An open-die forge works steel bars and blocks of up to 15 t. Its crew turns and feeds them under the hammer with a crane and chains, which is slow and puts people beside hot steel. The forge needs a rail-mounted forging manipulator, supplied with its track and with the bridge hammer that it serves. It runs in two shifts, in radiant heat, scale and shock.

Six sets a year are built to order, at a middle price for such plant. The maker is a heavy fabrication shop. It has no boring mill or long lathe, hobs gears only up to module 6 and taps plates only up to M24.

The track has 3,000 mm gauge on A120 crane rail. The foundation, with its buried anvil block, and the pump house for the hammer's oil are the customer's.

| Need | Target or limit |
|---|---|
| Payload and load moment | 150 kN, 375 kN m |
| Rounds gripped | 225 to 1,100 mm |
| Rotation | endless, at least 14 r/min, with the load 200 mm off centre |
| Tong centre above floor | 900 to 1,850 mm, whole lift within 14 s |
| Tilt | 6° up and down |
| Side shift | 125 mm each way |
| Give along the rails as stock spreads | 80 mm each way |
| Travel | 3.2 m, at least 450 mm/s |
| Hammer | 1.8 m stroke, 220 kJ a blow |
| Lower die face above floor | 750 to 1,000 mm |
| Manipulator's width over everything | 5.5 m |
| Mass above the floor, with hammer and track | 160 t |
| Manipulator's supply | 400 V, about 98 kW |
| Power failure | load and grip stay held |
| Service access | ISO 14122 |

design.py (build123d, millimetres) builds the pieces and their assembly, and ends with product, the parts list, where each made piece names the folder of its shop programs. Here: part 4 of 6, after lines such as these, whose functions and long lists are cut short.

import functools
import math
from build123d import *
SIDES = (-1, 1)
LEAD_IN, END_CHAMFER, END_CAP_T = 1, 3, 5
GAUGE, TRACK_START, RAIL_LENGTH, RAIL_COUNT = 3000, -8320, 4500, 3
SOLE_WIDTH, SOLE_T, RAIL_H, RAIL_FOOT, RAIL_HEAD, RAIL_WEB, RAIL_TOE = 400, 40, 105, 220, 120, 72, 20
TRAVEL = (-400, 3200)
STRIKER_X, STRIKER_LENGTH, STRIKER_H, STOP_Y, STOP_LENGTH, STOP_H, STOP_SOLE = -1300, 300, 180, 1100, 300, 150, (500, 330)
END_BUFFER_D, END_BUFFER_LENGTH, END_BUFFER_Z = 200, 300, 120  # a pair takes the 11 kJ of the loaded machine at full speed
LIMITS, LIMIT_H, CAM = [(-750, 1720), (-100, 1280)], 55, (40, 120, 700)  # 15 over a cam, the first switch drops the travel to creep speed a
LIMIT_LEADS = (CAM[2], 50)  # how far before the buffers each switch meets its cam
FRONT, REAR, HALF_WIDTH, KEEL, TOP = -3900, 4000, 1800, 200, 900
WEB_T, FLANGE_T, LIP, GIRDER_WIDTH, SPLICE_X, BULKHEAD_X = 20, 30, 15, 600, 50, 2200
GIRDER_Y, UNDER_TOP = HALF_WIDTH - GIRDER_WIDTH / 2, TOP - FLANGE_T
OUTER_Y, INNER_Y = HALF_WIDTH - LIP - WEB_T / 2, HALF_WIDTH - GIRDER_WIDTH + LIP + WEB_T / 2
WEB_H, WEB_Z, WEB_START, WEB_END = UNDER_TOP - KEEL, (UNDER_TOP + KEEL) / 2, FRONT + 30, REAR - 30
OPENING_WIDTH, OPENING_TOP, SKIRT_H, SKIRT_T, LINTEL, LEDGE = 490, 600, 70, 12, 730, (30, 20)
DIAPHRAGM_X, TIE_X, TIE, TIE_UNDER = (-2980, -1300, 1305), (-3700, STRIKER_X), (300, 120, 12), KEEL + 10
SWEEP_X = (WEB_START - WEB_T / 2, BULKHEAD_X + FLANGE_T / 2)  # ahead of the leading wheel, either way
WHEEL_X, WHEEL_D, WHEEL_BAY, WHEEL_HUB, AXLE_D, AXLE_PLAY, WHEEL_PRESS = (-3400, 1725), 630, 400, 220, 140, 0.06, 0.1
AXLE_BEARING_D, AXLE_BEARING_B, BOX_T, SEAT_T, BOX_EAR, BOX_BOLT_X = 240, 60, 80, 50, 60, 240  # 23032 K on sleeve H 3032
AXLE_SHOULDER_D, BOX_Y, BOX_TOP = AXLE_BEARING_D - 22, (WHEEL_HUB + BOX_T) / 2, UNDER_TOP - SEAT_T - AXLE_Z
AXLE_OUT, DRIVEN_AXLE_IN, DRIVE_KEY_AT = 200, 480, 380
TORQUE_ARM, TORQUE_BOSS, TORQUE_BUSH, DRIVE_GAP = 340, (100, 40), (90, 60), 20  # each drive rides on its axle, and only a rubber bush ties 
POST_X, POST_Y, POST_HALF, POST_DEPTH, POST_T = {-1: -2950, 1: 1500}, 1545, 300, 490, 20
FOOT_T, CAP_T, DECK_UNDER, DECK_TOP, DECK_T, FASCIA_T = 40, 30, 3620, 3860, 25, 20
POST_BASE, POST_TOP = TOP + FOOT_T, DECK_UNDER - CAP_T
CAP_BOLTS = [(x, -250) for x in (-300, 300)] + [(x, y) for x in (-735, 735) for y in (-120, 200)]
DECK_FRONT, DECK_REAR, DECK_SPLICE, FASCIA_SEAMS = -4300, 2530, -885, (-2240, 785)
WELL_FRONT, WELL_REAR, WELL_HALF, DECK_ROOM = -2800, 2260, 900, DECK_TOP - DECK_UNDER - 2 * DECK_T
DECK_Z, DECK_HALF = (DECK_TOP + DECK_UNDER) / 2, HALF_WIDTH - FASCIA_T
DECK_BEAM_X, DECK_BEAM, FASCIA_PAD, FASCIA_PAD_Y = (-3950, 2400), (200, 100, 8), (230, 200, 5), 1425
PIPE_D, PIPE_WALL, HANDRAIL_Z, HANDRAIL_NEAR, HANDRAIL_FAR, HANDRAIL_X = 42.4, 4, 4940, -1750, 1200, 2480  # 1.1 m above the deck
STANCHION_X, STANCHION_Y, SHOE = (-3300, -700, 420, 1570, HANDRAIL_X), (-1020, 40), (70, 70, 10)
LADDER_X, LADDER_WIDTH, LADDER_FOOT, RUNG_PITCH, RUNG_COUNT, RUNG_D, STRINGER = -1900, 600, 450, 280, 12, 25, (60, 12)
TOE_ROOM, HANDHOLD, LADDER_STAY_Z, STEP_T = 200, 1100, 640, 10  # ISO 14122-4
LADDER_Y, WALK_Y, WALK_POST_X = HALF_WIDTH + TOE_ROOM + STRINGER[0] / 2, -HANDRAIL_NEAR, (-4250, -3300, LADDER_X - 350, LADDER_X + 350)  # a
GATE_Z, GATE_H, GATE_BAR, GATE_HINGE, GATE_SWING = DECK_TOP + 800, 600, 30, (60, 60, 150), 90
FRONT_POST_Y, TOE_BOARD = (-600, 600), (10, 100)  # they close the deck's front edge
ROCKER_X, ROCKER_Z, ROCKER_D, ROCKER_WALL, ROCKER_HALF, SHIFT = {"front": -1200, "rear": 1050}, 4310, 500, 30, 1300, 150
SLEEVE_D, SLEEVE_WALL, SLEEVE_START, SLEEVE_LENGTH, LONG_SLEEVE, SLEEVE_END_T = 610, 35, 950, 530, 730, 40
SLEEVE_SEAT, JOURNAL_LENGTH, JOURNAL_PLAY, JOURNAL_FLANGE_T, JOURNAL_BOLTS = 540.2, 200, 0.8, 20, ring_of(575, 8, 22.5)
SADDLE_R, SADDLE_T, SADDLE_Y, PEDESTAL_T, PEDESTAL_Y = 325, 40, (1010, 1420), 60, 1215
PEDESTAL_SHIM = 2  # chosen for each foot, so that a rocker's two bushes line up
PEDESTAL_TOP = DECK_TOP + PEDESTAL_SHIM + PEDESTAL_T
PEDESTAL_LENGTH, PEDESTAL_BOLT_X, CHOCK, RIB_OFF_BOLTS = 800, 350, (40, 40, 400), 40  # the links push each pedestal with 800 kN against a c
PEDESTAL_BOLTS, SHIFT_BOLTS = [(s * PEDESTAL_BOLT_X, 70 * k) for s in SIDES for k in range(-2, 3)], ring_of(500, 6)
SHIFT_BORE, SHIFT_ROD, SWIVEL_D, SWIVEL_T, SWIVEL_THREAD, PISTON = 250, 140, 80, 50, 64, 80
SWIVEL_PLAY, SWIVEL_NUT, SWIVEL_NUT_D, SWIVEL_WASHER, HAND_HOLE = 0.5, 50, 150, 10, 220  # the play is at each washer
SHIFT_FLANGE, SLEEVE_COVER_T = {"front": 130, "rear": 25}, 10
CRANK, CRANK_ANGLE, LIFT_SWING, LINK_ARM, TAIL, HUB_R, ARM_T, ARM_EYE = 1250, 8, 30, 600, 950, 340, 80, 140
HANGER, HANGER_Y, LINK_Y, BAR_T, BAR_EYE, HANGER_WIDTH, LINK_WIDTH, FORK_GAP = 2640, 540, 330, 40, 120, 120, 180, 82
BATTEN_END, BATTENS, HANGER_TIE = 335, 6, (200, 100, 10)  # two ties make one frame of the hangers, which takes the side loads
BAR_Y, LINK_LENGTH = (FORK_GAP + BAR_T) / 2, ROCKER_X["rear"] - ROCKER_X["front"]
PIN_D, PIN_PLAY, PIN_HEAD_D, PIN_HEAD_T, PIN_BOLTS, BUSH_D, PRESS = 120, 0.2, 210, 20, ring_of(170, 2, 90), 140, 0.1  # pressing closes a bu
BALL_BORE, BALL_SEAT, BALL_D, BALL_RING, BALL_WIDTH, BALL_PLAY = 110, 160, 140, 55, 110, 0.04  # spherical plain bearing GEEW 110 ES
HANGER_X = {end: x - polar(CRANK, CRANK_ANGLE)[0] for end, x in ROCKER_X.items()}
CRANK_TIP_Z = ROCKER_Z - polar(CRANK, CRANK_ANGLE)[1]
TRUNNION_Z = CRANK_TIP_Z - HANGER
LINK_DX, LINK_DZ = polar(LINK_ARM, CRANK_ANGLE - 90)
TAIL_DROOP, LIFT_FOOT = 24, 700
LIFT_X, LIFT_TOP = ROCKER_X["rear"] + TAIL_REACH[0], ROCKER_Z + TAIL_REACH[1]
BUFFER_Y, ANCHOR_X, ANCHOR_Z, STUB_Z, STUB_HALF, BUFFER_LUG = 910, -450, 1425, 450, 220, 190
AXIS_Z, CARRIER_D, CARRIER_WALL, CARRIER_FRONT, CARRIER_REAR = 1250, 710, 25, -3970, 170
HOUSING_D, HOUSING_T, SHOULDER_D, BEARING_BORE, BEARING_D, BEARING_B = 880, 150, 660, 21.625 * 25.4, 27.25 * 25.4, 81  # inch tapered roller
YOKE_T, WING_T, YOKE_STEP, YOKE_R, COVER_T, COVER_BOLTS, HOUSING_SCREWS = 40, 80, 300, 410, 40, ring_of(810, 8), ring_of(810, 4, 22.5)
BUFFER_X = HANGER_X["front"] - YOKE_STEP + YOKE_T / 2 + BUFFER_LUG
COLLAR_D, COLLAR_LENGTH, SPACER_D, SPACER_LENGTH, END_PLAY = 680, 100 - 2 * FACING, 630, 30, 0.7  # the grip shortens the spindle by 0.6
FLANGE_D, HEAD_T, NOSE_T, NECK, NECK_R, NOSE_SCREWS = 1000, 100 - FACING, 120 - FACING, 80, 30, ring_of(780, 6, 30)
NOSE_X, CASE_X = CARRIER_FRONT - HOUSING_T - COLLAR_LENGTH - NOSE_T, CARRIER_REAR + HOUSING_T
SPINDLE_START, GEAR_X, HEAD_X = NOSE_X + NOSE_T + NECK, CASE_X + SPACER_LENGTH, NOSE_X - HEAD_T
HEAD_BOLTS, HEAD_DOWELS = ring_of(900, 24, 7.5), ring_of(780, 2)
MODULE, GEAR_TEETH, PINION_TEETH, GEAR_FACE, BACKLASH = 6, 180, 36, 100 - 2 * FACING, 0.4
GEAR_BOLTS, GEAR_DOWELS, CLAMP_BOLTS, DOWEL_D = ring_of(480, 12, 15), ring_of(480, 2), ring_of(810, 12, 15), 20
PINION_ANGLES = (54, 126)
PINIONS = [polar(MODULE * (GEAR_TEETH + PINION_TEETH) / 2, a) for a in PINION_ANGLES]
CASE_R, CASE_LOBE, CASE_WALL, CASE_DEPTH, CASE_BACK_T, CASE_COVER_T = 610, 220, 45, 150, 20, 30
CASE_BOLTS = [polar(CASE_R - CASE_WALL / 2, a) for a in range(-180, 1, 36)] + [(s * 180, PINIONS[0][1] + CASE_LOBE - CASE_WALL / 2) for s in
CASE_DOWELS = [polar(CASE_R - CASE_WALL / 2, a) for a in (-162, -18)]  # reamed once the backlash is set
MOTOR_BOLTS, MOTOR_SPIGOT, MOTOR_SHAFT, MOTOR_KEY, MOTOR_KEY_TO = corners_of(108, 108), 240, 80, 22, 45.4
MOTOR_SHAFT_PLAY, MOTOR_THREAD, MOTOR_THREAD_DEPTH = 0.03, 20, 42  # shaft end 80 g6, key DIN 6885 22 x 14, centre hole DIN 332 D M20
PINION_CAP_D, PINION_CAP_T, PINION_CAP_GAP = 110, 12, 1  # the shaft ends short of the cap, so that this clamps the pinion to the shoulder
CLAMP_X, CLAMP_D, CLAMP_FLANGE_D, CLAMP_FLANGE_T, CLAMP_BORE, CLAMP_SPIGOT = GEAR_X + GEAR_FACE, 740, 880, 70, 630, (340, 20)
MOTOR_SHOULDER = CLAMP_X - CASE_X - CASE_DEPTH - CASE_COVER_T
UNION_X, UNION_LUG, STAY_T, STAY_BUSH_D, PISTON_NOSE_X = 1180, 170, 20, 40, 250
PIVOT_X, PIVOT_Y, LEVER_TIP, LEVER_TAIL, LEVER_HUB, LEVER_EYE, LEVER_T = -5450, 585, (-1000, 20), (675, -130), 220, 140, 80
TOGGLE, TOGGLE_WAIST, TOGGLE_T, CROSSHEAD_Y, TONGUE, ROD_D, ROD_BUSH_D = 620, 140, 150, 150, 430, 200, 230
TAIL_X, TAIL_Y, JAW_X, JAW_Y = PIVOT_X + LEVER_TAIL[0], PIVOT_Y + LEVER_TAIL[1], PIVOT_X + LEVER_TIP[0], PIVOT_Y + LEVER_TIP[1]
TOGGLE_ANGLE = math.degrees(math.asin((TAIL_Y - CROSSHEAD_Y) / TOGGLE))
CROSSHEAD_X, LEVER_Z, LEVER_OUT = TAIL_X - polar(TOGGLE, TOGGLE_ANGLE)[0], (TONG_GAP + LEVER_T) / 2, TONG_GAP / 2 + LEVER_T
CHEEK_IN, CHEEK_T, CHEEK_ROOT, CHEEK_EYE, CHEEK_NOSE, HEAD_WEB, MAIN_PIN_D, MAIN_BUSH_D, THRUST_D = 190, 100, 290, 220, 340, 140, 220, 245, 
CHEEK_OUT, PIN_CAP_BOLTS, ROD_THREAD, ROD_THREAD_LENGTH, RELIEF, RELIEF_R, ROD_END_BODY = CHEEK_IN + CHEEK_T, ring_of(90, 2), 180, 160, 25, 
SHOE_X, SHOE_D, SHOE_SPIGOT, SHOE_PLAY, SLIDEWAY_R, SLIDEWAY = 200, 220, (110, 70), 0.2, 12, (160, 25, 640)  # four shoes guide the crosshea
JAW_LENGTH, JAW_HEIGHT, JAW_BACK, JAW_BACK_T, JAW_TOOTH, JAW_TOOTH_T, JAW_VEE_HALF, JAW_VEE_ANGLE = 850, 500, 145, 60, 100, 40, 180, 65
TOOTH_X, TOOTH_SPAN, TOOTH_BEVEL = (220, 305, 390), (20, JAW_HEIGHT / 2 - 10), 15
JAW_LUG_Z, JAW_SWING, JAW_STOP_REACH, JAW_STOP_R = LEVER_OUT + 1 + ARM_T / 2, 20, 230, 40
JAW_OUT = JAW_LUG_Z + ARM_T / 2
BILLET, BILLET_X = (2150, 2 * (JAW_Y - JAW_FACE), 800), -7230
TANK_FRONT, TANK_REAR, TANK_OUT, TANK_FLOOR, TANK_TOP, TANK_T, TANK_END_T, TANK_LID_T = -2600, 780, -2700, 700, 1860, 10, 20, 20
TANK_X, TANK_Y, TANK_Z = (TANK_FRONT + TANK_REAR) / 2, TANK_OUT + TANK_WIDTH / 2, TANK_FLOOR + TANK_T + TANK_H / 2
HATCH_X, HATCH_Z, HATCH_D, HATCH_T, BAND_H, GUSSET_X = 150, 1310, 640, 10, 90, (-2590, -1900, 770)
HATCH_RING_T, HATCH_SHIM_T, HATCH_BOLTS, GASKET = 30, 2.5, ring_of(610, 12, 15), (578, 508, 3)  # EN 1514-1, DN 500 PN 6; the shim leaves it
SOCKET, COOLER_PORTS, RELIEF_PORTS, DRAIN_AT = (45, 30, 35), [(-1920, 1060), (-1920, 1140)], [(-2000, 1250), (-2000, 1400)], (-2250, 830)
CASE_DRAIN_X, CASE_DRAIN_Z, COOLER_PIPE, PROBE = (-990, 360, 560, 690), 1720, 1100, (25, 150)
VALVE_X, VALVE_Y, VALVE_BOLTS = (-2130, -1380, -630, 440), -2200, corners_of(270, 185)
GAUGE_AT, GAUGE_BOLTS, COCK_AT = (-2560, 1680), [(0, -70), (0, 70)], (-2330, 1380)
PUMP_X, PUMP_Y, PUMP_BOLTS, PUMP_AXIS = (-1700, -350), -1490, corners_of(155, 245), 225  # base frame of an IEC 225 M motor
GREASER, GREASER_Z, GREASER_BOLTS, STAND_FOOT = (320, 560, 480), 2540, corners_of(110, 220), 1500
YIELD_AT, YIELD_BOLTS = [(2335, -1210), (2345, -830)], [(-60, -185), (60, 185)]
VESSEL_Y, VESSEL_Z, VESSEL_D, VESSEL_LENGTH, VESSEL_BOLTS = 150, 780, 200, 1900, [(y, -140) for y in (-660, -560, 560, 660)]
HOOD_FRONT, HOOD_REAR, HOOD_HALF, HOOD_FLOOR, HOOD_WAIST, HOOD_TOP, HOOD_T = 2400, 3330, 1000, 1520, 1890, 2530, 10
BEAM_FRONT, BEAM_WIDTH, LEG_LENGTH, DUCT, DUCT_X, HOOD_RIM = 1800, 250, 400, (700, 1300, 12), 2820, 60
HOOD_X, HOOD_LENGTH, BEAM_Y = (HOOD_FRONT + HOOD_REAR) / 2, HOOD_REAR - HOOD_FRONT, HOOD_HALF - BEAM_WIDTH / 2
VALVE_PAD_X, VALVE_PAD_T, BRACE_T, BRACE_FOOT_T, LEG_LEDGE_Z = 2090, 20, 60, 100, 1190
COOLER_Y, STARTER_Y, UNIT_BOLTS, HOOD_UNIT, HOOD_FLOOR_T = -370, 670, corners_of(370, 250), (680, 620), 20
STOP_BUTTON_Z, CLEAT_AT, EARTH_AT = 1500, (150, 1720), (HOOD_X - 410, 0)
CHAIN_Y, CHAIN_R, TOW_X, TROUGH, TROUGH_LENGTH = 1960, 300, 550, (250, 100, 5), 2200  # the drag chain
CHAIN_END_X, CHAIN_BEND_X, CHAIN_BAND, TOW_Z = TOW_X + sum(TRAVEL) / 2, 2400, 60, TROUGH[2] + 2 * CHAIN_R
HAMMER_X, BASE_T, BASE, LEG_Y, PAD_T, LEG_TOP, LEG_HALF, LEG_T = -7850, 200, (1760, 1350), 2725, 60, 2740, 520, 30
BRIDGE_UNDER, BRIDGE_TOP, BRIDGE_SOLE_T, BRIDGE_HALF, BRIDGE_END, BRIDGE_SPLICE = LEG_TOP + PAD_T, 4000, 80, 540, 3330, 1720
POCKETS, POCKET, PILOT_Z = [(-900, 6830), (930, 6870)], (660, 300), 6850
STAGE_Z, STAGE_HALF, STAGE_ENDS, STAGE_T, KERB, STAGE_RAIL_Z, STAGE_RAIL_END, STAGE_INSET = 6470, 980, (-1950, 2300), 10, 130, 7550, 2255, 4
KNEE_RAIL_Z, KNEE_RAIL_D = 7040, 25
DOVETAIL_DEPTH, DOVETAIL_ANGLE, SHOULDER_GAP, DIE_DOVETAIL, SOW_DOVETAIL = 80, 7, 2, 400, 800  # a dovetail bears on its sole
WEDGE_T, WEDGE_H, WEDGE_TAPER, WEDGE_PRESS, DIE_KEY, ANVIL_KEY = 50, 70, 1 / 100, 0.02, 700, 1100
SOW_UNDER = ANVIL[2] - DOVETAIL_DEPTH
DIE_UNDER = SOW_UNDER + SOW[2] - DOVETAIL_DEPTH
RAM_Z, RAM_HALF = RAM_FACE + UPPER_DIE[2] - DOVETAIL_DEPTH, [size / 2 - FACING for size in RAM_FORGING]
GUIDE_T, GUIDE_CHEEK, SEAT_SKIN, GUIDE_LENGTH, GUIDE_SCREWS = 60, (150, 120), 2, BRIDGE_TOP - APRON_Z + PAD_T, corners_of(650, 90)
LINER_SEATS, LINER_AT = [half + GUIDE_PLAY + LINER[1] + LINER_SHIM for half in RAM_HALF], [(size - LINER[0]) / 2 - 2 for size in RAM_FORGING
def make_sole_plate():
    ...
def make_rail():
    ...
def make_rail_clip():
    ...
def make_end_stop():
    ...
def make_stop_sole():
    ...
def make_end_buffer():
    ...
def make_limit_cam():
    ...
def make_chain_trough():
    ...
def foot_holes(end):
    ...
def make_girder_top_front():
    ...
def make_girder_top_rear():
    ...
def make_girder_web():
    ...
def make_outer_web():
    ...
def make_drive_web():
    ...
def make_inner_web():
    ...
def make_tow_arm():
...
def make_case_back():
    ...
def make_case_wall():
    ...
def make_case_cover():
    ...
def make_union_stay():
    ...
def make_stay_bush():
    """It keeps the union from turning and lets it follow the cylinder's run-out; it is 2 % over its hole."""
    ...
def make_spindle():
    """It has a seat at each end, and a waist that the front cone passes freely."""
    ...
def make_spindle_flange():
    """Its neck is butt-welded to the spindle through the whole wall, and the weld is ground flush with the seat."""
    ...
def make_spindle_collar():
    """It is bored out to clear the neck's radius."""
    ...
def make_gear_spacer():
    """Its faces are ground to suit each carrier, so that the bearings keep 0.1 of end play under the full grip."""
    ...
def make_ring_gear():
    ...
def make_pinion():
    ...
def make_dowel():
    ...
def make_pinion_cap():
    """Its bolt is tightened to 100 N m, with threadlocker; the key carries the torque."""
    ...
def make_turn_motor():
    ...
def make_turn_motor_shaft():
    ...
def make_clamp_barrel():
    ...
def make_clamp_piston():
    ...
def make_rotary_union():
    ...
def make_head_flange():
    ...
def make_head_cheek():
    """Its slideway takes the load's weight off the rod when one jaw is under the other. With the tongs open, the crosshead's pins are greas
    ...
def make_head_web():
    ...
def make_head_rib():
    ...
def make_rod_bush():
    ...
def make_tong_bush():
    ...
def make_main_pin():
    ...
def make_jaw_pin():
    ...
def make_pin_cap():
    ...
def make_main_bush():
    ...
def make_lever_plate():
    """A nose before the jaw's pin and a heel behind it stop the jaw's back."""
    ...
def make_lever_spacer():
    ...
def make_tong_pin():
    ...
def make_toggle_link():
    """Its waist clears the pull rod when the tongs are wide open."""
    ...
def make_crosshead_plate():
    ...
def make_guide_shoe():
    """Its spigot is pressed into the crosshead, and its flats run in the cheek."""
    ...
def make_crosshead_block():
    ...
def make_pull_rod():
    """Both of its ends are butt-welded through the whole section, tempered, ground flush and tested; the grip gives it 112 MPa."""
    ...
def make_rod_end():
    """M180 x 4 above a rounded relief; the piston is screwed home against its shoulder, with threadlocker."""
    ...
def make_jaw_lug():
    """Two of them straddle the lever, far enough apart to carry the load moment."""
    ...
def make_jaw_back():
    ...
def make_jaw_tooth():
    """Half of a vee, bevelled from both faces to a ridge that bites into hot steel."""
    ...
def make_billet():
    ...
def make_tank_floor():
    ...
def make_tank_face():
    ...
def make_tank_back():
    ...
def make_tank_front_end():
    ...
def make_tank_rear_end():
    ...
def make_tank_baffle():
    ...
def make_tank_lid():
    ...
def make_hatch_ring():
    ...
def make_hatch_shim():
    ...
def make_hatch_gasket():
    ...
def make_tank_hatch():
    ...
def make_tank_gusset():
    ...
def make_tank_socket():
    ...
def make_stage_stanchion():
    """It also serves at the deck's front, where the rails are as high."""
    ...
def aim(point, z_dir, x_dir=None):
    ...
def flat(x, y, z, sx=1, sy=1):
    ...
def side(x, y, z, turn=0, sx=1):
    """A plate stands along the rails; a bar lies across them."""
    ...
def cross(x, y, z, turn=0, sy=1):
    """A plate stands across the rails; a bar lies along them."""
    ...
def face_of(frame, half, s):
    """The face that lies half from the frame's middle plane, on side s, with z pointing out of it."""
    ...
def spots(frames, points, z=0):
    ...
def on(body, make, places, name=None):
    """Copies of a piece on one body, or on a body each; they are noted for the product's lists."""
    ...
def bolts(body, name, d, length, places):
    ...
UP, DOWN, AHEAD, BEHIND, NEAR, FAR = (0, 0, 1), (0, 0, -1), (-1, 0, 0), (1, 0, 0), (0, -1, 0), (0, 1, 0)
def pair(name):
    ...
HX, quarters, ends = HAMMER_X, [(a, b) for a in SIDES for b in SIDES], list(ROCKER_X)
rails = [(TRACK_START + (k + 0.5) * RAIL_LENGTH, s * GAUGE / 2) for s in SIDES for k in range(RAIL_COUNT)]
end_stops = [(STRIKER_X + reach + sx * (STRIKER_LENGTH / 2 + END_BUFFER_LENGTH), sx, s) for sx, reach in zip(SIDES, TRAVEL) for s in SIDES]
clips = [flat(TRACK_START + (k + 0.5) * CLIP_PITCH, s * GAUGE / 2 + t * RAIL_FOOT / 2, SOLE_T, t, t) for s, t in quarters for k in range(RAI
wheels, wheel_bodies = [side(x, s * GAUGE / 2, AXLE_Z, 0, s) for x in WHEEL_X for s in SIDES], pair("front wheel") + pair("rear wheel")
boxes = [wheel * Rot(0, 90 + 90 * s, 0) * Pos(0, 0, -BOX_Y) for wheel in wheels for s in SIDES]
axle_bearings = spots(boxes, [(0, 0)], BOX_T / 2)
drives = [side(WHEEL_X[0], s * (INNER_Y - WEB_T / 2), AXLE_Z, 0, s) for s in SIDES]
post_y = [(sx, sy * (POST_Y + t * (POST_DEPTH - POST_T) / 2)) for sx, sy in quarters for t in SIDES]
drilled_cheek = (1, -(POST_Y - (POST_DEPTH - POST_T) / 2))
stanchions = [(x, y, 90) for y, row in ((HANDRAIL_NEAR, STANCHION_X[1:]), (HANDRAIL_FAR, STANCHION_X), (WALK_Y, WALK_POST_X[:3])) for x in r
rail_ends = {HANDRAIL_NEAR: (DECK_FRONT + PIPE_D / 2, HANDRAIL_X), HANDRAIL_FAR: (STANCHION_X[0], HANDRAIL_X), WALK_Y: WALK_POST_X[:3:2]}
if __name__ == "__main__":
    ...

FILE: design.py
    stringers, gate = [LADDER_X + s * (LADDER_WIDTH + STRINGER[1]) / 2 for s in SIDES], flat(LADDER_X + (LADDER_WIDTH - GATE_HINGE[0]) / 2, LADDER_Y, GATE_Z, -1, -1)
    pedestals = [Pos(x, s * PEDESTAL_Y, PEDESTAL_TOP) for x in ROCKER_X.values() for s in SIDES]
    rockers, rocker_bodies = {end: side(x, 0, ROCKER_Z, CRANK_ANGLE) for end, x in ROCKER_X.items()}, [end + " rocker" for end in ends]
    cranks = [rockers[end] * Pos(0, 0, -s * HANGER_Y) for end in ends for s in SIDES]
    arms = {end: [rockers[end] * Pos(0, 0, -s * LINK_Y) for s in SIDES] for end in ends}
    sleeves = [side(x, s * SLEEVE_START, ROCKER_Z, 0, -s) for x in ROCKER_X.values() for s in SIDES]
    sleeve_ends = [place * Pos(0, 0, (SLEEVE_LENGTH if k else LONG_SLEEVE) + SLEEVE_END_T / 2) for k, place in enumerate(sleeves)]
    shifters = dict(zip(ends, spots(sleeve_ends[::2], [(0, 0)], SLEEVE_END_T / 2)))
    swivels = {end: side(x, -ROCKER_HALF, ROCKER_Z) for end, x in ROCKER_X.items()}
    hangers = [side(HANGER_X["front"], s * HANGER_Y, CRANK_TIP_Z, -90) for s in SIDES]
    links = [side(ROCKER_X["front"] + LINK_DX, s * LINK_Y, ROCKER_Z + LINK_DZ) for s in SIDES]
    tilt_barrels, tilt_rods = ([side(HANGER_X["rear"], s * HANGER_Y, z, turn) for s in SIDES] for z, turn in ((TRUNNION_Z, 90), (CRANK_TIP_Z, -90)))
    lift_barrels, lift_rods = ([side(LIFT_X, s * LINK_Y, z, turn) for s in SIDES] for z, turn in ((LIFT_TOP, -90), (LIFT_FOOT, 90)))
    buffer_barrels, buffer_rods = ([side(x, s * BUFFER_Y, z, BUFFER_ANGLE + turn) for s in SIDES] for x, z, turn in ((ANCHOR_X, ANCHOR_Z, 180), (BUFFER_X, AXIS_Z, 0)))
    link_forks = [hangers, spots(hangers, [(HANGER, 0)]), links, spots(links, [(LINK_LENGTH, 0)])]
    link_pins = [face_of(frame, FORK_GAP / 2 + BAR_T, -s) for fork in link_forks for s, frame in zip(SIDES, fork)]
    link_pin_bodies = 4 * ["hanger"] + 2 * pair("link")
    link_eye_bodies = [body for body in ("front rocker", "carrier", "front rocker", "rear rocker") for s in SIDES]
    ball_forks = [*lift_barrels, *lift_rods, *buffer_barrels, *buffer_rods, *tilt_barrels, *tilt_rods]
    ball_pins = [face_of(frame, BALL_WIDTH / 2 + BAR_T, -s) for frame, s in zip(ball_forks, 6 * SIDES)]
    ball_pin_bodies = pair("lift barrel") + pair("lift rod") + pair("buffer barrel") + pair("buffer rod") + pair("tilt barrel") + pair("tilt rod")
    rearward, forward = (lambda x: cross(x, 0, AXIS_Z)), (lambda x: cross(x, 0, AXIS_Z, 0, -1))
    spindle_bearings, cover_face = [forward(CARRIER_FRONT - HOUSING_T), rearward(CASE_X)], CASE_X + CASE_DEPTH + CASE_COVER_T
    motors = spots([rearward(cover_face)], PINIONS)
    motor_shafts = [place * Rot(0, 0, angle + 180 + 180 / PINION_TEETH) for place, angle in zip(motors, PINION_ANGLES)]
    pinion_caps = spots(motor_shafts, [(0, 0)], MOTOR_SHOULDER - GEAR_FACE - PINION_CAP_T / 2)
    tong = [flat(0, 0, AXIS_Z, 1, s) for s in SIDES]
    levers, jaws = spots(tong, [(PIVOT_X, PIVOT_Y)]), spots(tong, [(JAW_X, JAW_Y)])
    toggles = [half * Pos(CROSSHEAD_X, CROSSHEAD_Y) * Rot(0, 0, TOGGLE_ANGLE) for half in tong]
    tong_pins, tong_pin_bodies = spots(levers, [LEVER_TAIL]) + spots(tong, [(CROSSHEAD_X, CROSSHEAD_Y)]), pair("lever") + 2 * ["crosshead"]
    pin_ends = [face_of(frame, half, s) for frames, half in ((tong_pins, LEVER_OUT), (levers, CHEEK_OUT), (jaws, JAW_OUT)) for frame in frames for s in SIDES]
    pin_end_bodies = tong_pin_bodies + 2 * ["spindle"] + pair("jaw")
    valve_banks, pumps = [Pos(x, VALVE_Y, TANK_TOP) for x in VALVE_X] + [Pos(VALVE_PAD_X, -BEAM_Y, HOOD_WAIST + VALVE_PAD_T)], [Pos(x, PUMP_Y, TOP) for x in PUMP_X]
    hood_units, yields = [Pos(HOOD_X, y, z + HOOD_FLOOR_T) for y, z in ((COOLER_Y, HOOD_FLOOR), (STARTER_Y, HOOD_WAIST))], [Pos(x, y, DECK_TOP) for x, y in YIELD_AT]
    greaser = aim((0, WEB_T - HALF_WIDTH, GREASER_Z), FAR, BEHIND)
    vessel, gauge = cross(WEB_END + WEB_T, VESSEL_Y, VESSEL_Z), cross(TANK_REAR, *GAUGE_AT)
    hatch = side(HATCH_X, TANK_OUT - HATCH_RING_T, HATCH_Z)
    switches = [cross(TANK_FRONT, TANK_OUT + 200, STOP_BUTTON_Z, 0, -1), side(POST_X[1], POST_Y + POST_DEPTH / 2, STOP_BUTTON_Z + 200, 0, -1)] + [flat(x, y, KEEL, 1, -1) for x, y in LIMITS]
    hammer_pads = [cross(HX - LEG_HALF, LEG_Y, STOP_BUTTON_Z, 0, -1), Pos(HX - BRIDGE_HALF, 0, BRIDGE_TOP) * Rot(0, 0, 90)]
    guide_z = BRIDGE_TOP - GUIDE_LENGTH / 2
    liners = [aim((HX + t * LINER_AT[0], s * LINER_SEATS[1], guide_z), (0, -s, 0), UP) for s, t in quarters] + [aim((HX + t * LINER_SEATS[0], s * LINER_AT[1], guide_z), (-t, 0, 0), UP) for s, t in quarters]
    wedges = [Pos(HX, width / 2, sole) * Rot(up * DOVETAIL_ANGLE, 0, 0) * Pos(0, 0, up * (WEDGE_H / 2 + SHOULDER_GAP))
              for width, sole, up in ((SOW_DOVETAIL, SOW_UNDER, 1), (DIE_DOVETAIL, DIE_UNDER, 1), (DIE_DOVETAIL, RAM_Z + DOVETAIL_DEPTH, -1))]
    hammer_valves, pilot = [Pos(HX, y, z - POCKET[1] / 2) for y, z in POCKETS], cross(HX + LEG_HALF, 0, PILOT_Z)
    stage_x, stage_y = STAGE_HALF - STAGE_INSET, STAGE_ENDS[0] + STAGE_INSET
    stage_posts = [(x, stage_y) for x in (-stage_x, -320, 320, stage_x)] + [(s * stage_x, y) for s in SIDES for y in (-1240, -320, 560, 1400, STAGE_RAIL_END)] + [(x, STAGE_RAIL_END) for x in (-320, 320)]

    assembly = Compound(children=[
        *on("track", make_sole_plate, [cross(x, y, SOLE_T / 2) for x, y in rails]),  # Sole plate
        *on("track", make_rail, [cross(x, y, SOLE_T) for x, y in rails]),  # Rail
        *on("track", make_rail_clip, clips),  # Rail clip
        *on("track", make_stop_sole, [Pos(x + sx * STOP_SOLE[0] / 2, s * (GAUGE - SOLE_WIDTH - STOP_SOLE[1]) / 2, SOLE_T / 2) for x, sx, s in end_stops]),  # Stop sole

        *on("track", make_end_stop, [side(x, s * STOP_Y, SOLE_T, 0, sx) for x, sx, s in end_stops]),  # End stop
        *on("track", make_limit_cam, [cross(x + reach + s * (CAM[2] / 2 - lead), y, CAM[1] / 2) for (x, y), lead in zip(LIMITS, LIMIT_LEADS) for s, reach in zip(SIDES, TRAVEL)]),  # Limit cam
        *on("track", make_chain_trough, [cross(CHAIN_END_X - 100 + TROUGH_LENGTH / 2, CHAIN_Y, 0)]),  # Chain trough

        *on("chassis", make_girder_web, [side((WEB_START + SPLICE_X) / 2, s * OUTER_Y, WEB_Z) for s in SIDES]),  # Girder web
        *on("chassis", make_drive_web, [side(0, s * INNER_Y, 0) for s in SIDES]),  # Drive web
        *on("chassis", make_inner_web, [side(0, s * INNER_Y, 0) for s in SIDES]),  # Inner web
        *on("chassis", make_outer_web, [side(0, s * OUTER_Y, 0) for s in SIDES]),  # Outer web
        *on("chassis", make_girder_sole, [Pos(sum(WHEEL_X) / 2 + t * ((WHEEL_X[1] - WHEEL_X[0]) / 4 - WHEEL_BAY / 2), s * GIRDER_Y, KEEL + FLANGE_T / 2) for s, t in quarters]),  # Girder sole
        *on("chassis", make_girder_diaphragm, [cross(x, s * GIRDER_Y, WEB_Z + FLANGE_T / 2) for s in SIDES for x in (*DIAPHRAGM_X, ANCHOR_X - STUB_HALF, ANCHOR_X + STUB_HALF)]),  # Girder diaphragm
        *on("chassis", make_girder_end, [cross(WEB_START - WEB_T / 2, s * GIRDER_Y, WEB_Z) for s in SIDES]),  # Girder end
        *on("chassis", make_wheel_seat, [Pos(x, s * GIRDER_Y, UNDER_TOP - SEAT_T / 2) for x in WHEEL_X for s in SIDES]),  # Wheel seat
        *on("chassis", make_cross_tie, [side(x, 0, TIE_UNDER + TIE[1] / 2) for x in TIE_X]),  # Cross tie
        *on("chassis", make_bulkhead, [cross(BULKHEAD_X + FLANGE_T / 2, 0, WEB_Z)]),  # Bulkhead
        *on("chassis", make_rear_floor, [Pos((WEB_END + BULKHEAD_X + FLANGE_T) / 2, 0, KEEL + WEB_T / 2)]),  # Rear floor
        *on("chassis", make_rear_rib, [side((WEB_END + BULKHEAD_X + FLANGE_T) / 2, s * y, WEB_Z + WEB_T / 2) for s in SIDES for y in (LINK_Y, INNER_Y)]),  # Rear rib
        *on("chassis", make_rear_plate, [cross(WEB_END + WEB_T / 2, 0, WEB_Z)]),  # Rear plate
        *on("chassis", make_girder_top_front, [flat(0, s * GIRDER_Y, TOP - FLANGE_T / 2, 1, s) for s in SIDES]),  # Girder top front
        *on("chassis", make_girder_top_rear, [flat(0, s * GIRDER_Y, TOP - FLANGE_T / 2, 1, s) for s in SIDES]),  # Girder top rear
        *on("chassis", make_rear_deck, [Pos(0, 0, TOP - FLANGE_T / 2)]),  # Rear deck
        *on("chassis", make_corner_shelf, [Pos((BULKHEAD_X + BEAM_FRONT - 30) / 2, s * (HALF_WIDTH - GIRDER_WIDTH + HOOD_HALF - BEAM_WIDTH - 30) / 2, TOP - FLANGE_T / 2) for s in SIDES]),  # Corner shelf
        *on("chassis", make_side_skirt, [cross((WEB_END + WEB_T + WHEEL_X[1] + OPENING_WIDTH / 2) / 2, s * (OUTER_Y + (WEB_T + SKIRT_T) / 2), KEEL + SKIRT_H / 2) for s in SIDES]),  # Side skirt
        *on("chassis", make_rear_skirt, [side(WEB_END + WEB_T + SKIRT_T / 2, 0, KEEL + SKIRT_H / 2)]),  # Rear skirt
        *on("chassis", make_front_skirt, [cross((WEB_START + WHEEL_X[1] - OPENING_WIDTH / 2) / 2, s * (OUTER_Y + (WEB_T + SKIRT_T) / 2), KEEL + SKIRT_H / 2) for s in SIDES]),  # Front skirt
        *on("chassis", make_opening_lintel, [cross(WHEEL_X[1] + (OPENING_WIDTH - LINTEL) / 2, s * (OUTER_Y + (WEB_T + SKIRT_T) / 2), OPENING_TOP + SKIRT_H / 2) for s in SIDES]),  # Opening lintel
        *on("chassis", make_striker, [side(STRIKER_X, s * STOP_Y, 0) for s in SIDES]),  # Striker
        *on("chassis", make_end_buffer, [cross(STRIKER_X + sx * STRIKER_LENGTH / 2, s * STOP_Y, END_BUFFER_Z, 0, sx) for sx, s in quarters]),  # End buffer
        *on("chassis", make_tow_arm, [Pos(TOW_X, 0, TOW_Z - WEB_T / 2)]),  # Tow arm
        *on("chassis", make_rail_sweep, [cross(x, s * GAUGE / 2, 0) for x in SWEEP_X for s in SIDES]),  # Rail sweep
        *on("chassis", make_lift_lug, [side(LIFT_X, s * LINK_Y, LIFT_FOOT) for s in SIDES]),  # Lift lug
        *on("chassis", make_stub_wall, [cross(ANCHOR_X + t * STUB_HALF, s * (INNER_Y - WEB_T / 2 + BUFFER_Y + ARM_T / 2) / 2, (UNDER_TOP - FLANGE_T + STUB_Z) / 2) for s, t in quarters]),  # Stub wall
        *on("chassis", make_stub_shelf, [Pos(ANCHOR_X, s * (INNER_Y - WEB_T / 2 + BUFFER_Y + ARM_T / 2) / 2, UNDER_TOP - FLANGE_T / 2) for s in SIDES]),  # Stub shelf
        *on("chassis", make_anchor_lug, [side(ANCHOR_X, s * BUFFER_Y, ANCHOR_Z) for s in SIDES]),  # Anchor lug

        *on(wheel_bodies, make_wheel, wheels),  # Wheel
        *on(wheel_bodies[:2], make_driven_axle, wheels[:2]),  # Driven axle
        *on(wheel_bodies[2:], make_rear_axle, wheels[2:]),  # Rear axle
        *on(wheel_bodies + wheel_bodies[:2], make_axle_key, wheels + spots(wheels[:2], [(0, 0)], DRIVE_KEY_AT)),  # Axle key
        *on("chassis", make_bearing_box, boxes),  # Bearing box
        *on("chassis", make_axle_bearing_outer, axle_bearings),  # Axle bearing outer
        *on(wheel_bodies, make_axle_bearing_inner, axle_bearings),  # Axle bearing inner
        *bolts("chassis", "Box bolt", 24, 100, [box * aim((s * BOX_BOLT_X, BOX_TOP - BOX_EAR, 0), (0, -1, 0)) for box in boxes for s in SIDES]),  # Box bolt
        *on("chassis", make_travel_drive, drives),  # Travel drive
        *on(wheel_bodies[:2], make_travel_drive_output, drives),  # Travel drive output
        *on("chassis", make_torque_boss, spots(drives, [(0, TORQUE_ARM)], TORQUE_BOSS[1] / 2)),  # Torque boss
        *on("chassis", make_torque_bush, spots(drives, [(0, TORQUE_ARM)], TORQUE_BOSS[1] + TORQUE_BUSH[1] / 2)),  # Torque bush
        *bolts("chassis", "Drive bolt", 24, 90, spots(drives, [(0, TORQUE_ARM)], TORQUE_BOSS[1] + TORQUE_BUSH[1])),  # Drive bolt

        *on("chassis", make_post_foot, [flat(POST_X[sx], sy * GIRDER_Y, TOP + FOOT_T / 2, sx, sy) for sx, sy in quarters]),  # Post foot
        *on("chassis", make_post_cheek, [side(POST_X[sx], y, 0, 0, sx) for sx, y in post_y if (sx, y) != drilled_cheek]),  # Post cheek
        *on("chassis", make_post_cheek_drilled, [side(POST_X[1], drilled_cheek[1], 0)]),  # Post cheek drilled
        *on("chassis", make_post_wall, [side(POST_X[sx], sy * POST_Y, 0, 0, sx) for sx, sy in quarters]),  # Post wall
        *on("chassis", make_post_splayed_wall, [side(POST_X[sx], sy * POST_Y, 0, 0, sx) for sx, sy in quarters]),  # Post splayed wall
        *on("chassis", make_post_cap, [flat(POST_X[sx], sy * GIRDER_Y, POST_TOP + CAP_T / 2, 1, sy) for sx, sy in quarters]),  # Post cap
        *bolts("chassis", "Foot bolt", 24, 65, [Pos(x, sy * (GIRDER_Y + y), POST_BASE) for sx, sy in quarters for x, y in foot_holes(sx)]),  # Foot bolt

        *on("chassis", make_deck_sole_front, [flat(0, 0, DECK_UNDER + DECK_T / 2, 1, s) for s in SIDES]),  # Deck sole front
        *on("chassis", make_deck_sole_rear, [flat(0, 0, DECK_UNDER + DECK_T / 2, 1, s) for s in SIDES]),  # Deck sole rear
        *on("chassis", make_well_side, [side((WELL_FRONT + WELL_REAR) / 2 + t * (WELL_REAR - WELL_FRONT) / 4, s * (WELL_HALF + FASCIA_T / 2), DECK_Z) for s, t in quarters]),  # Well side
        *on("chassis", make_well_end, [cross(x, 0, DECK_Z) for x in (WELL_FRONT - FASCIA_T / 2, WELL_REAR + FASCIA_T / 2)]),  # Well end
        *on("chassis", make_deck_rib, [cross(x + a * PEDESTAL_BOLT_X + b * RIB_OFF_BOLTS, s * (DECK_HALF + WELL_HALF + FASCIA_T) / 2, DECK_Z) for x in ROCKER_X.values() for a, b in quarters for s in SIDES]),  # Deck rib
        *on("chassis", make_deck_top_front, [flat(0, 0, DECK_TOP - DECK_T / 2, 1, s) for s in SIDES]),  # Deck top front
        *on("chassis", make_deck_top_rear, [flat(0, 0, DECK_TOP - DECK_T / 2, 1, s) for s in SIDES]),  # Deck top rear
        *on("chassis", make_fascia_front, [side((DECK_FRONT + FASCIA_SEAMS[0]) / 2, s * (DECK_HALF + FASCIA_T / 2), DECK_Z) for s in SIDES]),  # Fascia front
        *on("chassis", make_fascia_middle, [side(sum(FASCIA_SEAMS) / 2, s * (DECK_HALF + FASCIA_T / 2), DECK_Z) for s in SIDES]),  # Fascia middle
        *on("chassis", make_fascia_rear, [side((DECK_REAR + FASCIA_SEAMS[1]) / 2, s * (DECK_HALF + FASCIA_T / 2), DECK_Z) for s in SIDES]),  # Fascia rear
        *on("chassis", make_fascia_end, [cross(x, 0, DECK_Z) for x in (DECK_FRONT + FASCIA_T / 2, DECK_REAR - FASCIA_T / 2)]),  # Fascia end
        *on("chassis", make_fascia_pad, [cross(DECK_REAR + FASCIA_PAD[2] / 2, s * FASCIA_PAD_Y, DECK_Z) for s in SIDES]),  # Fascia pad
        *on("chassis", make_deck_beam, [side(x, 0, DECK_UNDER - DECK_BEAM[1] / 2) for x in DECK_BEAM_X]),  # Deck beam
        *on("chassis", make_deck_beam_cap, [side(x, s * (GIRDER_Y + END_CAP_T / 2), DECK_UNDER - DECK_BEAM[1] / 2) for x in DECK_BEAM_X for s in SIDES]),  # Deck beam cap
        *bolts("chassis", "Cap bolt", 24, 55, [flat(POST_X[sx] + x, sy * (GIRDER_Y + y), POST_TOP, 1, -1) for sx, sy in quarters for x, y in CAP_BOLTS]),  # Cap bolt
        *on("chassis", make_stanchion_shoe, [Pos(x, y, DECK_TOP + SHOE[2] / 2) for x, y, _ in stanchions] + [Pos(WALK_POST_X[0], y, DECK_TOP + SHOE[2] / 2) for y in FRONT_POST_Y]),  # Stanchion shoe
        *on("chassis", make_stanchion, [Pos(x, y, DECK_TOP + SHOE[2]) * Rot(0, 0, turn) for x, y, turn in stanchions]),  # Stanchion
        *on("chassis", make_rail_post, [cross(STANCHION_X[0], HANDRAIL_NEAR, DECK_TOP)]),  # Rail post
        *on("chassis", make_side_handrail, [cross(DECK_FRONT + (HANDRAIL_X + PIPE_D / 2 - DECK_FRONT) * f, HANDRAIL_NEAR, HANDRAIL_Z) for f in (0.25, 0.75)]),  # Side handrail
        *on("chassis", make_far_handrail, [cross(sum(rail_ends[HANDRAIL_FAR]) / 2, HANDRAIL_FAR, HANDRAIL_Z)]),  # Far handrail
        *on("chassis", make_walk_rail, [cross(sum(rail_ends[WALK_Y]) / 2, WALK_Y, HANDRAIL_Z)]),  # Walk rail
        *on("chassis", make_landing_rail, [side(WALK_POST_X[3], (HANDRAIL_FAR + PIPE_D / 2 + LADDER_Y) / 2, HANDRAIL_Z)]),  # Landing rail
        *on("chassis", make_handrail_cap, [cross(x + s * (PIPE_D + END_CAP_T) / 2, y, HANDRAIL_Z) for y, row in rail_ends.items() for s, x in zip(SIDES, row)] + [side(WALK_POST_X[3], LADDER_Y + END_CAP_T / 2, HANDRAIL_Z)]),  # Handrail cap
        *on("chassis", make_end_handrail, [side(HANDRAIL_X, (HANDRAIL_NEAR + HANDRAIL_FAR) / 2, HANDRAIL_Z)]),  # End handrail
        *on("chassis", make_stage_stanchion, [Pos(WALK_POST_X[0], y, DECK_TOP + SHOE[2]) for y in FRONT_POST_Y]),  # Stage stanchion
        *on("chassis", make_front_handrail, [side(WALK_POST_X[0], 0, HANDRAIL_Z)]),  # Front handrail
        *on("chassis", make_front_knee_rail, [side(WALK_POST_X[0], 0, DECK_TOP + KNEE_RAIL_Z - STAGE_Z)]),  # Front knee rail
        *on("chassis", make_front_toe_board, [side(DECK_FRONT + TOE_BOARD[0] / 2, 0, DECK_TOP + TOE_BOARD[1] / 2)]),  # Front toe board
        *on("chassis", make_ladder_stay, [side(x, HALF_WIDTH + (TOE_ROOM - LIP) / 2, LADDER_STAY_Z) for x in stringers]),  # Ladder stay
        *on("chassis", make_ladder_step, [Pos(LADDER_X, HALF_WIDTH, DECK_TOP - STEP_T / 2)]),  # Ladder step
        *on("chassis", make_ladder_stringer, [Pos(x, LADDER_Y, (DECK_TOP + HANDHOLD + LADDER_FOOT) / 2) for x in stringers]),  # Ladder stringer
        *on("chassis", make_ladder_rung, [cross(LADDER_X, LADDER_Y, LADDER_FOOT + 50 + k * RUNG_PITCH) for k in range(RUNG_COUNT)]),  # Ladder rung
        *on("chassis", make_gate_hinge, [gate]),  # Gate hinge
        *on("gate", make_gate_leaf, [gate]),  # Gate leaf

        *on(rocker_bodies, make_rocker_tube, list(rockers.values())),  # Rocker tube
        *on(rocker_bodies, make_swivel_plate, spots(swivels.values(), [(0, 0)], -SWIVEL_T / 2)),  # Swivel plate
        *on("front rocker", make_crank, cranks[:2]),  # Crank
        *on("rear rocker", make_rear_crank, cranks[2:]),  # Rear crank
        *on("front rocker", make_link_arm, arms["front"]),  # Link arm
        *on("rear rocker", make_tail_crank, arms["rear"]),  # Tail crank
        *on("front rocker", make_lifting_lug, [side(ROCKER_X["front"], -200, ROCKER_Z)]),  # Lifting lug
        *on("chassis", make_pedestal_shim, spots(pedestals, [(0, 0)], -PEDESTAL_T - PEDESTAL_SHIM / 2)),  # Pedestal shim
        *on("chassis", make_pedestal_foot, spots(pedestals, [(0, 0)], -PEDESTAL_T / 2)),  # Pedestal foot
        *on("chassis", make_pedestal_saddle, [side(x, s * y, ROCKER_Z) for x in ROCKER_X.values() for s in SIDES for y in SADDLE_Y]),  # Pedestal saddle
        *on("chassis", make_long_sleeve, sleeves[:1]),  # Long sleeve
        *on("chassis", make_sleeve_band, spots(sleeves[:1], [(0, 0)], LONG_SLEEVE - SADDLE_T)),  # Sleeve band
        *on("chassis", make_pedestal_sleeve, sleeves[1:]),  # Pedestal sleeve
        *on("chassis", make_sleeve_end, sleeve_ends),  # Sleeve end
        *on("chassis", make_sleeve_cover, spots(sleeve_ends[1::2], [(0, 0)], (SLEEVE_END_T + SLEEVE_COVER_T) / 2)),  # Sleeve cover
        *bolts("chassis", "Sleeve cover bolt", 24, 45, spots(sleeve_ends[1::2], SHIFT_BOLTS, SLEEVE_END_T / 2 + SLEEVE_COVER_T)),  # Sleeve cover bolt
        *on("chassis", make_journal_bush, sleeves),  # Journal bush
        *bolts("chassis", "Journal bolt", 12, 40, [place * aim((x, y, -JOURNAL_FLANGE_T), DOWN) for place in sleeves for x, y in JOURNAL_BOLTS]),  # Journal bolt
        *on("chassis", make_rocker_gaiter, sleeves),  # Rocker gaiter
        *on("chassis", make_pedestal_chock, [side(x + t * (PEDESTAL_LENGTH + CHOCK[0]) / 2, s * PEDESTAL_Y, DECK_TOP + CHOCK[1] / 2) for x in ROCKER_X.values() for s, t in quarters]),  # Pedestal chock
        *bolts("chassis", "Pedestal bolt", 24, 85, spots(pedestals, PEDESTAL_BOLTS)),  # Pedestal bolt
        *on("chassis", make_front_shift_barrel, [shifters["front"]]),  # Front shift barrel
        *on("chassis", make_rear_shift_barrel, [shifters["rear"]]),  # Rear shift barrel
        *on("front shifter", make_front_shift_rod, [swivels["front"] * Pos(0, 0, SWIVEL_GAP)]),  # Front shift rod
        *on("rear shifter", make_rear_shift_rod, [swivels["rear"] * Pos(0, 0, SWIVEL_GAP)]),  # Rear shift rod
        *on([end + " shifter" for end in ends], make_swivel_nut, spots(swivels.values(), [(0, 0)], SWIVEL_GAP - SWIVEL_NECK - SWIVEL_NUT / 2)),  # Swivel nut
        *on([end + " shifter" for end in ends], make_swivel_washer, [place * Pos(0, 0, SWIVEL_GAP - z) for place in swivels.values() for z in (SWIVEL_WASHER / 2, SWIVEL_NECK - SWIVEL_WASHER / 2)]),  # Swivel washer
        *bolts("chassis", "Front shift bolt", 24, 160, spots([shifters["front"]], SHIFT_BOLTS, SHIFT_FLANGE["front"])),  # Front shift bolt
        *bolts("chassis", "Rear shift bolt", 24, 60, spots([shifters["rear"]], SHIFT_BOLTS, SHIFT_FLANGE["rear"])),  # Rear shift bolt

        *on("hanger", make_hanger_bar, [hanger * Pos(0, 0, s * BAR_Y) for hanger in hangers for s in SIDES]),  # Hanger bar
        *on(pair("link"), make_link_bar, [link * Pos(0, 0, s * BAR_Y) for link in links for s in SIDES]),  # Link bar
        *on("hanger", make_bar_spacer, spots(hangers, [(BATTEN_END + k * (HANGER - 2 * BATTEN_END) / (BATTENS - 1), 0) for k in range(BATTENS)])),  # Bar spacer
        *on("hanger", make_hanger_tie, [side(HANGER_X["front"], 0, z, 90) for z in (TRUNNION_Z + BATTEN_END, CRANK_TIP_Z - BATTEN_END)]),  # Hanger tie
        *on(pair("link"), make_bar_spacer, spots(links, [(750, 0), (LINK_LENGTH - 750, 0)])),  # Bar spacer
        *on(pair("tilt barrel"), make_tilt_barrel, tilt_barrels),  # Tilt barrel
        *on(pair("tilt rod"), make_tilt_rod, tilt_rods),  # Tilt rod
        *on(pair("lift barrel"), make_lift_barrel, lift_barrels),  # Lift barrel
        *on(pair("lift rod"), make_lift_rod, lift_rods),  # Lift rod
        *on(pair("buffer barrel"), make_buffer_barrel, buffer_barrels),  # Buffer barrel
        *on(pair("buffer rod"), make_buffer_rod, buffer_rods),  # Buffer rod
        *on(link_eye_bodies, make_link_bush, [frame * Pos(0, 0, ARM_T / 2) for fork in link_forks for frame in fork]),  # Link bush
        *on(link_pin_bodies, make_link_pin, link_pins),  # Link pin
        *bolts(link_pin_bodies, "Link pin bolt", 16, 50, spots(link_pins, PIN_BOLTS, PIN_HEAD_T)),  # Link pin bolt
        *on(link_pin_bodies, make_grease_nipple, spots(link_pins, [(0, 0)], PIN_HEAD_T)),  # Grease nipple
        *on(["rear rocker", "chassis", "chassis", "carrier", "carrier", "rear rocker"], make_ball_outer, ball_forks),  # Ball outer
        *on(ball_pin_bodies, make_ball_inner, ball_forks),  # Ball inner
        *on(ball_pin_bodies, make_ball_pin, ball_pins),  # Ball pin
        *bolts(ball_pin_bodies, "Ball pin bolt", 16, 50, spots(ball_pins, PIN_BOLTS, PIN_HEAD_T)),  # Ball pin bolt
        *on(ball_pin_bodies, make_grease_nipple, spots(ball_pins, [(0, 0)], PIN_HEAD_T)),  # Grease nipple

        *on("carrier", make_carrier_tube, [rearward((CARRIER_FRONT + CARRIER_REAR) / 2)]),  # Carrier tube
        *on("carrier", make_winged_yoke, [rearward(HANGER_X["front"] - YOKE_STEP - (WING_T - YOKE_T) / 2)]),  # Winged yoke
        *on("carrier", make_carrier_yoke, [rearward(x) for x in (HANGER_X["front"] + YOKE_STEP, HANGER_X["rear"] - YOKE_STEP, HANGER_X["rear"] + YOKE_STEP)]),  # Carrier yoke
        *on("carrier", make_trunnion_lug, [side(HANGER_X["front"], s * HANGER_Y, AXIS_Z) for s in SIDES]),  # Trunnion lug
        *on("carrier", make_tilt_lug, [side(HANGER_X["rear"], s * HANGER_Y, AXIS_Z) for s in SIDES]),  # Tilt lug
        *on("carrier", make_buffer_lug, [side(BUFFER_X, s * BUFFER_Y, AXIS_Z) for s in SIDES]),  # Buffer lug
        *on("carrier", make_front_housing, [forward(CARRIER_FRONT - HOUSING_T / 2)]),  # Front housing
        *on("carrier", make_rear_housing, [rearward(CARRIER_REAR + HOUSING_T / 2)]),  # Rear housing
        *on("carrier", make_case_back, [rearward(CASE_X - CASE_BACK_T / 2)]),  # Case back
        *on("carrier", make_case_wall, [rearward(CASE_X + CASE_DEPTH / 2)]),  # Case wall
        *on("carrier", make_spindle_cup, spindle_bearings),  # Spindle cup
        *on("spindle", make_spindle_cone, [spindle_bearings[0], rearward(CASE_X + END_PLAY)]),  # Spindle cone
        *on("carrier", make_front_cover, spots(spindle_bearings[:1], [(0, 0)], COVER_T / 2)),  # Front cover
        *bolts("carrier", "Cover bolt", 16, 70, spots(spindle_bearings[:1], COVER_BOLTS, COVER_T)),  # Cover bolt
        *on("spindle", make_spindle, [rearward((SPINDLE_START + GEAR_X) / 2)]),  # Spindle
        *on("spindle", make_spindle_flange, [rearward(NOSE_X)]),  # Spindle flange
        *on("spindle", make_spindle_collar, [forward(NOSE_X + NOSE_T + COLLAR_LENGTH / 2)]),  # Spindle collar
        *on("spindle", make_scale_seal, [rearward(CARRIER_FRONT - HOUSING_T - COVER_T - 25)]),  # Scale seal
        *on("spindle", make_gear_spacer, [rearward(CASE_X + (SPACER_LENGTH + END_PLAY) / 2)]),  # Gear spacer
        *on("spindle", make_dowel, spots([rearward(GEAR_X - 40)], GEAR_DOWELS) + spots([forward(NOSE_X + 40)], HEAD_DOWELS)),  # Dowel
        *on("carrier", make_dowel, spots([rearward(cover_face - 80)], CASE_DOWELS)),  # Dowel
        *on("spindle", make_ring_gear, [rearward(GEAR_X + GEAR_FACE / 2)]),  # Ring gear
        *bolts("spindle", "Gear bolt", 24, 140, spots([rearward(CLAMP_X)], GEAR_BOLTS)),  # Gear bolt
        *on("carrier", make_case_cover, [rearward(cover_face - CASE_COVER_T / 2)]),  # Case cover
        *bolts("carrier", "Case bolt", 16, 60, spots([rearward(cover_face)], CASE_BOLTS)),  # Case bolt
        *on("carrier", make_turn_motor, motors),  # Turn motor
        *on(pair("pinion")[::-1], make_turn_motor_shaft, motor_shafts),  # Turn motor shaft
        *on(pair("pinion")[::-1], make_pinion, spots(motor_shafts, [(0, 0)], GEAR_X + GEAR_FACE / 2 - cover_face)),  # Pinion
        *on(pair("pinion")[::-1], make_pinion_cap, pinion_caps),  # Pinion cap
        *bolts(pair("pinion")[::-1], "Pinion bolt", MOTOR_THREAD, 45, [face_of(cap, PINION_CAP_T / 2, -1) for cap in pinion_caps]),  # Pinion bolt
        *bolts("carrier", "Motor bolt", 20, 60, spots(motors, MOTOR_BOLTS, 30)),  # Motor bolt
        *on("spindle", make_clamp_barrel, [rearward(CLAMP_X)]),  # Clamp barrel
        *on("crosshead", make_clamp_piston, [rearward(CLAMP_X)]),  # Clamp piston
        *on("carrier", make_rotary_union, [rearward(UNION_X)]),  # Rotary union
        *bolts("spindle", "Clamp bolt", 24, 110, spots([rearward(CLAMP_X)], CLAMP_BOLTS, CLAMP_FLANGE_T)),  # Clamp bolt
        *on("carrier", make_union_stay, [side(0, 0, AXIS_Z)]),  # Union stay
        *on("carrier", make_stay_bush, [side(UNION_X, 0, AXIS_Z + UNION_LUG)]),  # Stay bush
        *bolts("carrier", "Stay bolt", 16, 50, [side(UNION_X, -STAY_T / 2, AXIS_Z + UNION_LUG)]),  # Stay bolt

        *on("spindle", make_head_flange, [forward(HEAD_X + HEAD_T / 2)]),  # Head flange
        *on("spindle", make_head_cheek, [flat(PIVOT_X, 0, AXIS_Z + s * (CHEEK_IN + CHEEK_T / 2), 1, -s) for s in SIDES]),  # Head cheek
        *on("spindle", make_head_web, [side(HEAD_X - HEAD_WEB / 2, s * (CHEEK_ROOT - BAR_T / 2 - 10), AXIS_Z) for s in SIDES]),  # Head web

        *on("spindle", make_head_rib, [half * side(HEAD_X, y, CHEEK_OUT) for half in tong for y in (-100, 100)]),  # Head rib
        *on("spindle", make_rod_bush, [forward(HEAD_X)]),  # Rod bush
        *bolts("spindle", "Head bolt", 24, 140, spots([forward(HEAD_X)], HEAD_BOLTS)),  # Head bolt
        *on("crosshead", make_crosshead_plate, [Pos(CROSSHEAD_X, 0, AXIS_Z + s * LEVER_Z) for s in SIDES]),  # Crosshead plate
        *on("crosshead", make_crosshead_block, [Pos(CROSSHEAD_X + TONGUE - 75, 0, AXIS_Z)]),  # Crosshead block
        *on("crosshead", make_guide_shoe, [face_of(Pos(CROSSHEAD_X + t * SHOE_X, 0, AXIS_Z), LEVER_OUT, s) for s, t in quarters]),  # Guide shoe
        *on("crosshead", make_pull_rod, [rearward((PISTON_NOSE_X - ROD_END_BODY + CROSSHEAD_X + TONGUE) / 2)]),  # Pull rod
        *on("crosshead", make_rod_end, [rearward(PISTON_NOSE_X)]),  # Rod end
        *on(pair("toggle"), make_toggle_link, toggles),  # Toggle link
        *on(pair("toggle"), make_tong_bush, [face_of(eye, TOGGLE_T / 2, s) for eye in spots(toggles, [(0, 0), (TOGGLE, 0)]) for s in SIDES]),  # Tong bush
        *on(pair("lever"), make_lever_plate, [lever * Pos(0, 0, s * LEVER_Z) for lever in levers for s in SIDES]),  # Lever plate
        *on(pair("lever"), make_lever_spacer, spots(levers, [(-350, 120), (-700, 120)])),  # Lever spacer
        *on(pair("lever"), make_tong_bush, [face_of(jaw, LEVER_OUT, s) for jaw in jaws for s in SIDES]),  # Tong bush
        *on(pair("lever"), make_main_bush, [face_of(lever, LEVER_OUT, s) for lever in levers for s in SIDES]),  # Main bush
        *on(pair("jaw"), make_jaw_lug, [jaw * Pos(0, 0, s * JAW_LUG_Z) for jaw in jaws for s in SIDES]),  # Jaw lug
        *on(pair("jaw"), make_jaw_back, [jaw * side(0, -JAW_BACK - JAW_BACK_T / 2, 0) for jaw in jaws]),  # Jaw back
        *on(pair("jaw"), make_jaw_tooth, [jaw * cross(t * x, -JAW_BACK - JAW_BACK_T, 0, 90 * s, s) for jaw in jaws for x in TOOTH_X for s, t in quarters]),  # Jaw tooth
        *on(pair("jaw"), make_jaw_pin, jaws),  # Jaw pin
        *on(tong_pin_bodies, make_tong_pin, tong_pins),  # Tong pin
        *on("spindle", make_main_pin, levers),  # Main pin
        *on(pin_end_bodies, make_grease_nipple, pin_ends),  # Grease nipple
        *on(pin_end_bodies, make_pin_cap, spots(pin_ends, [(0, 0)], PIN_HEAD_T / 2)),  # Pin cap
        *bolts(pin_end_bodies, "Pin cap bolt", 16, 50, spots(pin_ends, PIN_CAP_BOLTS, PIN_HEAD_T)),  # Pin cap bolt
        *on("billet", make_billet, [Pos(BILLET_X, 0, AXIS_Z)]),  # Billet

        *on("chassis", make_tank_gusset, [cross(x, 0, 0) for x in GUSSET_X]),  # Tank gusset
        *on("chassis", make_tank_floor, [Pos(TANK_X, TANK_Y, TANK_FLOOR + TANK_T / 2)]),  # Tank floor
        *on("chassis", make_tank_back, [side(TANK_X, -HALF_WIDTH - TANK_T / 2, TANK_Z)]),  # Tank back
        *on("chassis", make_tank_face, [side(TANK_X, TANK_OUT + TANK_T / 2, TANK_Z)]),  # Tank face
        *on("chassis", make_tank_front_end, [cross(TANK_FRONT + TANK_END_T / 2, TANK_Y, TANK_Z)]),  # Tank front end
        *on("chassis", make_tank_rear_end, [cross(TANK_REAR - TANK_END_T / 2, TANK_Y, TANK_Z)]),  # Tank rear end
        *on("chassis", make_tank_baffle, [cross(x, TANK_Y, TANK_Z - 175) for x in (-1700, -450)]),  # Tank baffle
        *on("chassis", make_tank_lid, [Pos(0, 0, TANK_TOP - TANK_LID_T / 2)]),  # Tank lid
        *on("chassis", make_hatch_ring, [hatch * Pos(0, 0, -HATCH_RING_T / 2)]),  # Hatch ring
        *on("chassis", make_hatch_shim, [hatch * Pos(0, 0, HATCH_SHIM_T / 2)]),  # Hatch shim
        *on("chassis", make_hatch_gasket, [hatch * Pos(0, 0, HATCH_SHIM_T / 2)]),  # Hatch gasket
        *on("chassis", make_tank_hatch, [hatch * Pos(0, 0, HATCH_SHIM_T + HATCH_T / 2)]),  # Tank hatch
        *bolts("chassis", "Hatch bolt", 12, 25, spots([hatch], HATCH_BOLTS, HATCH_SHIM_T + HATCH_T)),  # Hatch bolt
        *on("chassis", make_tank_socket, [cross(x + s * SOCKET[2] / 2, y, z) for s, x, ports in zip(SIDES, (TANK_FRONT, TANK_REAR), (RELIEF_PORTS, COOLER_PORTS)) for y, z in ports]),  # Tank socket
        *on("chassis", make_tank_socket, [side(x, SOCKET[2] / 2 - HALF_WIDTH, CASE_DRAIN_Z) for x in CASE_DRAIN_X]),  # Tank socket
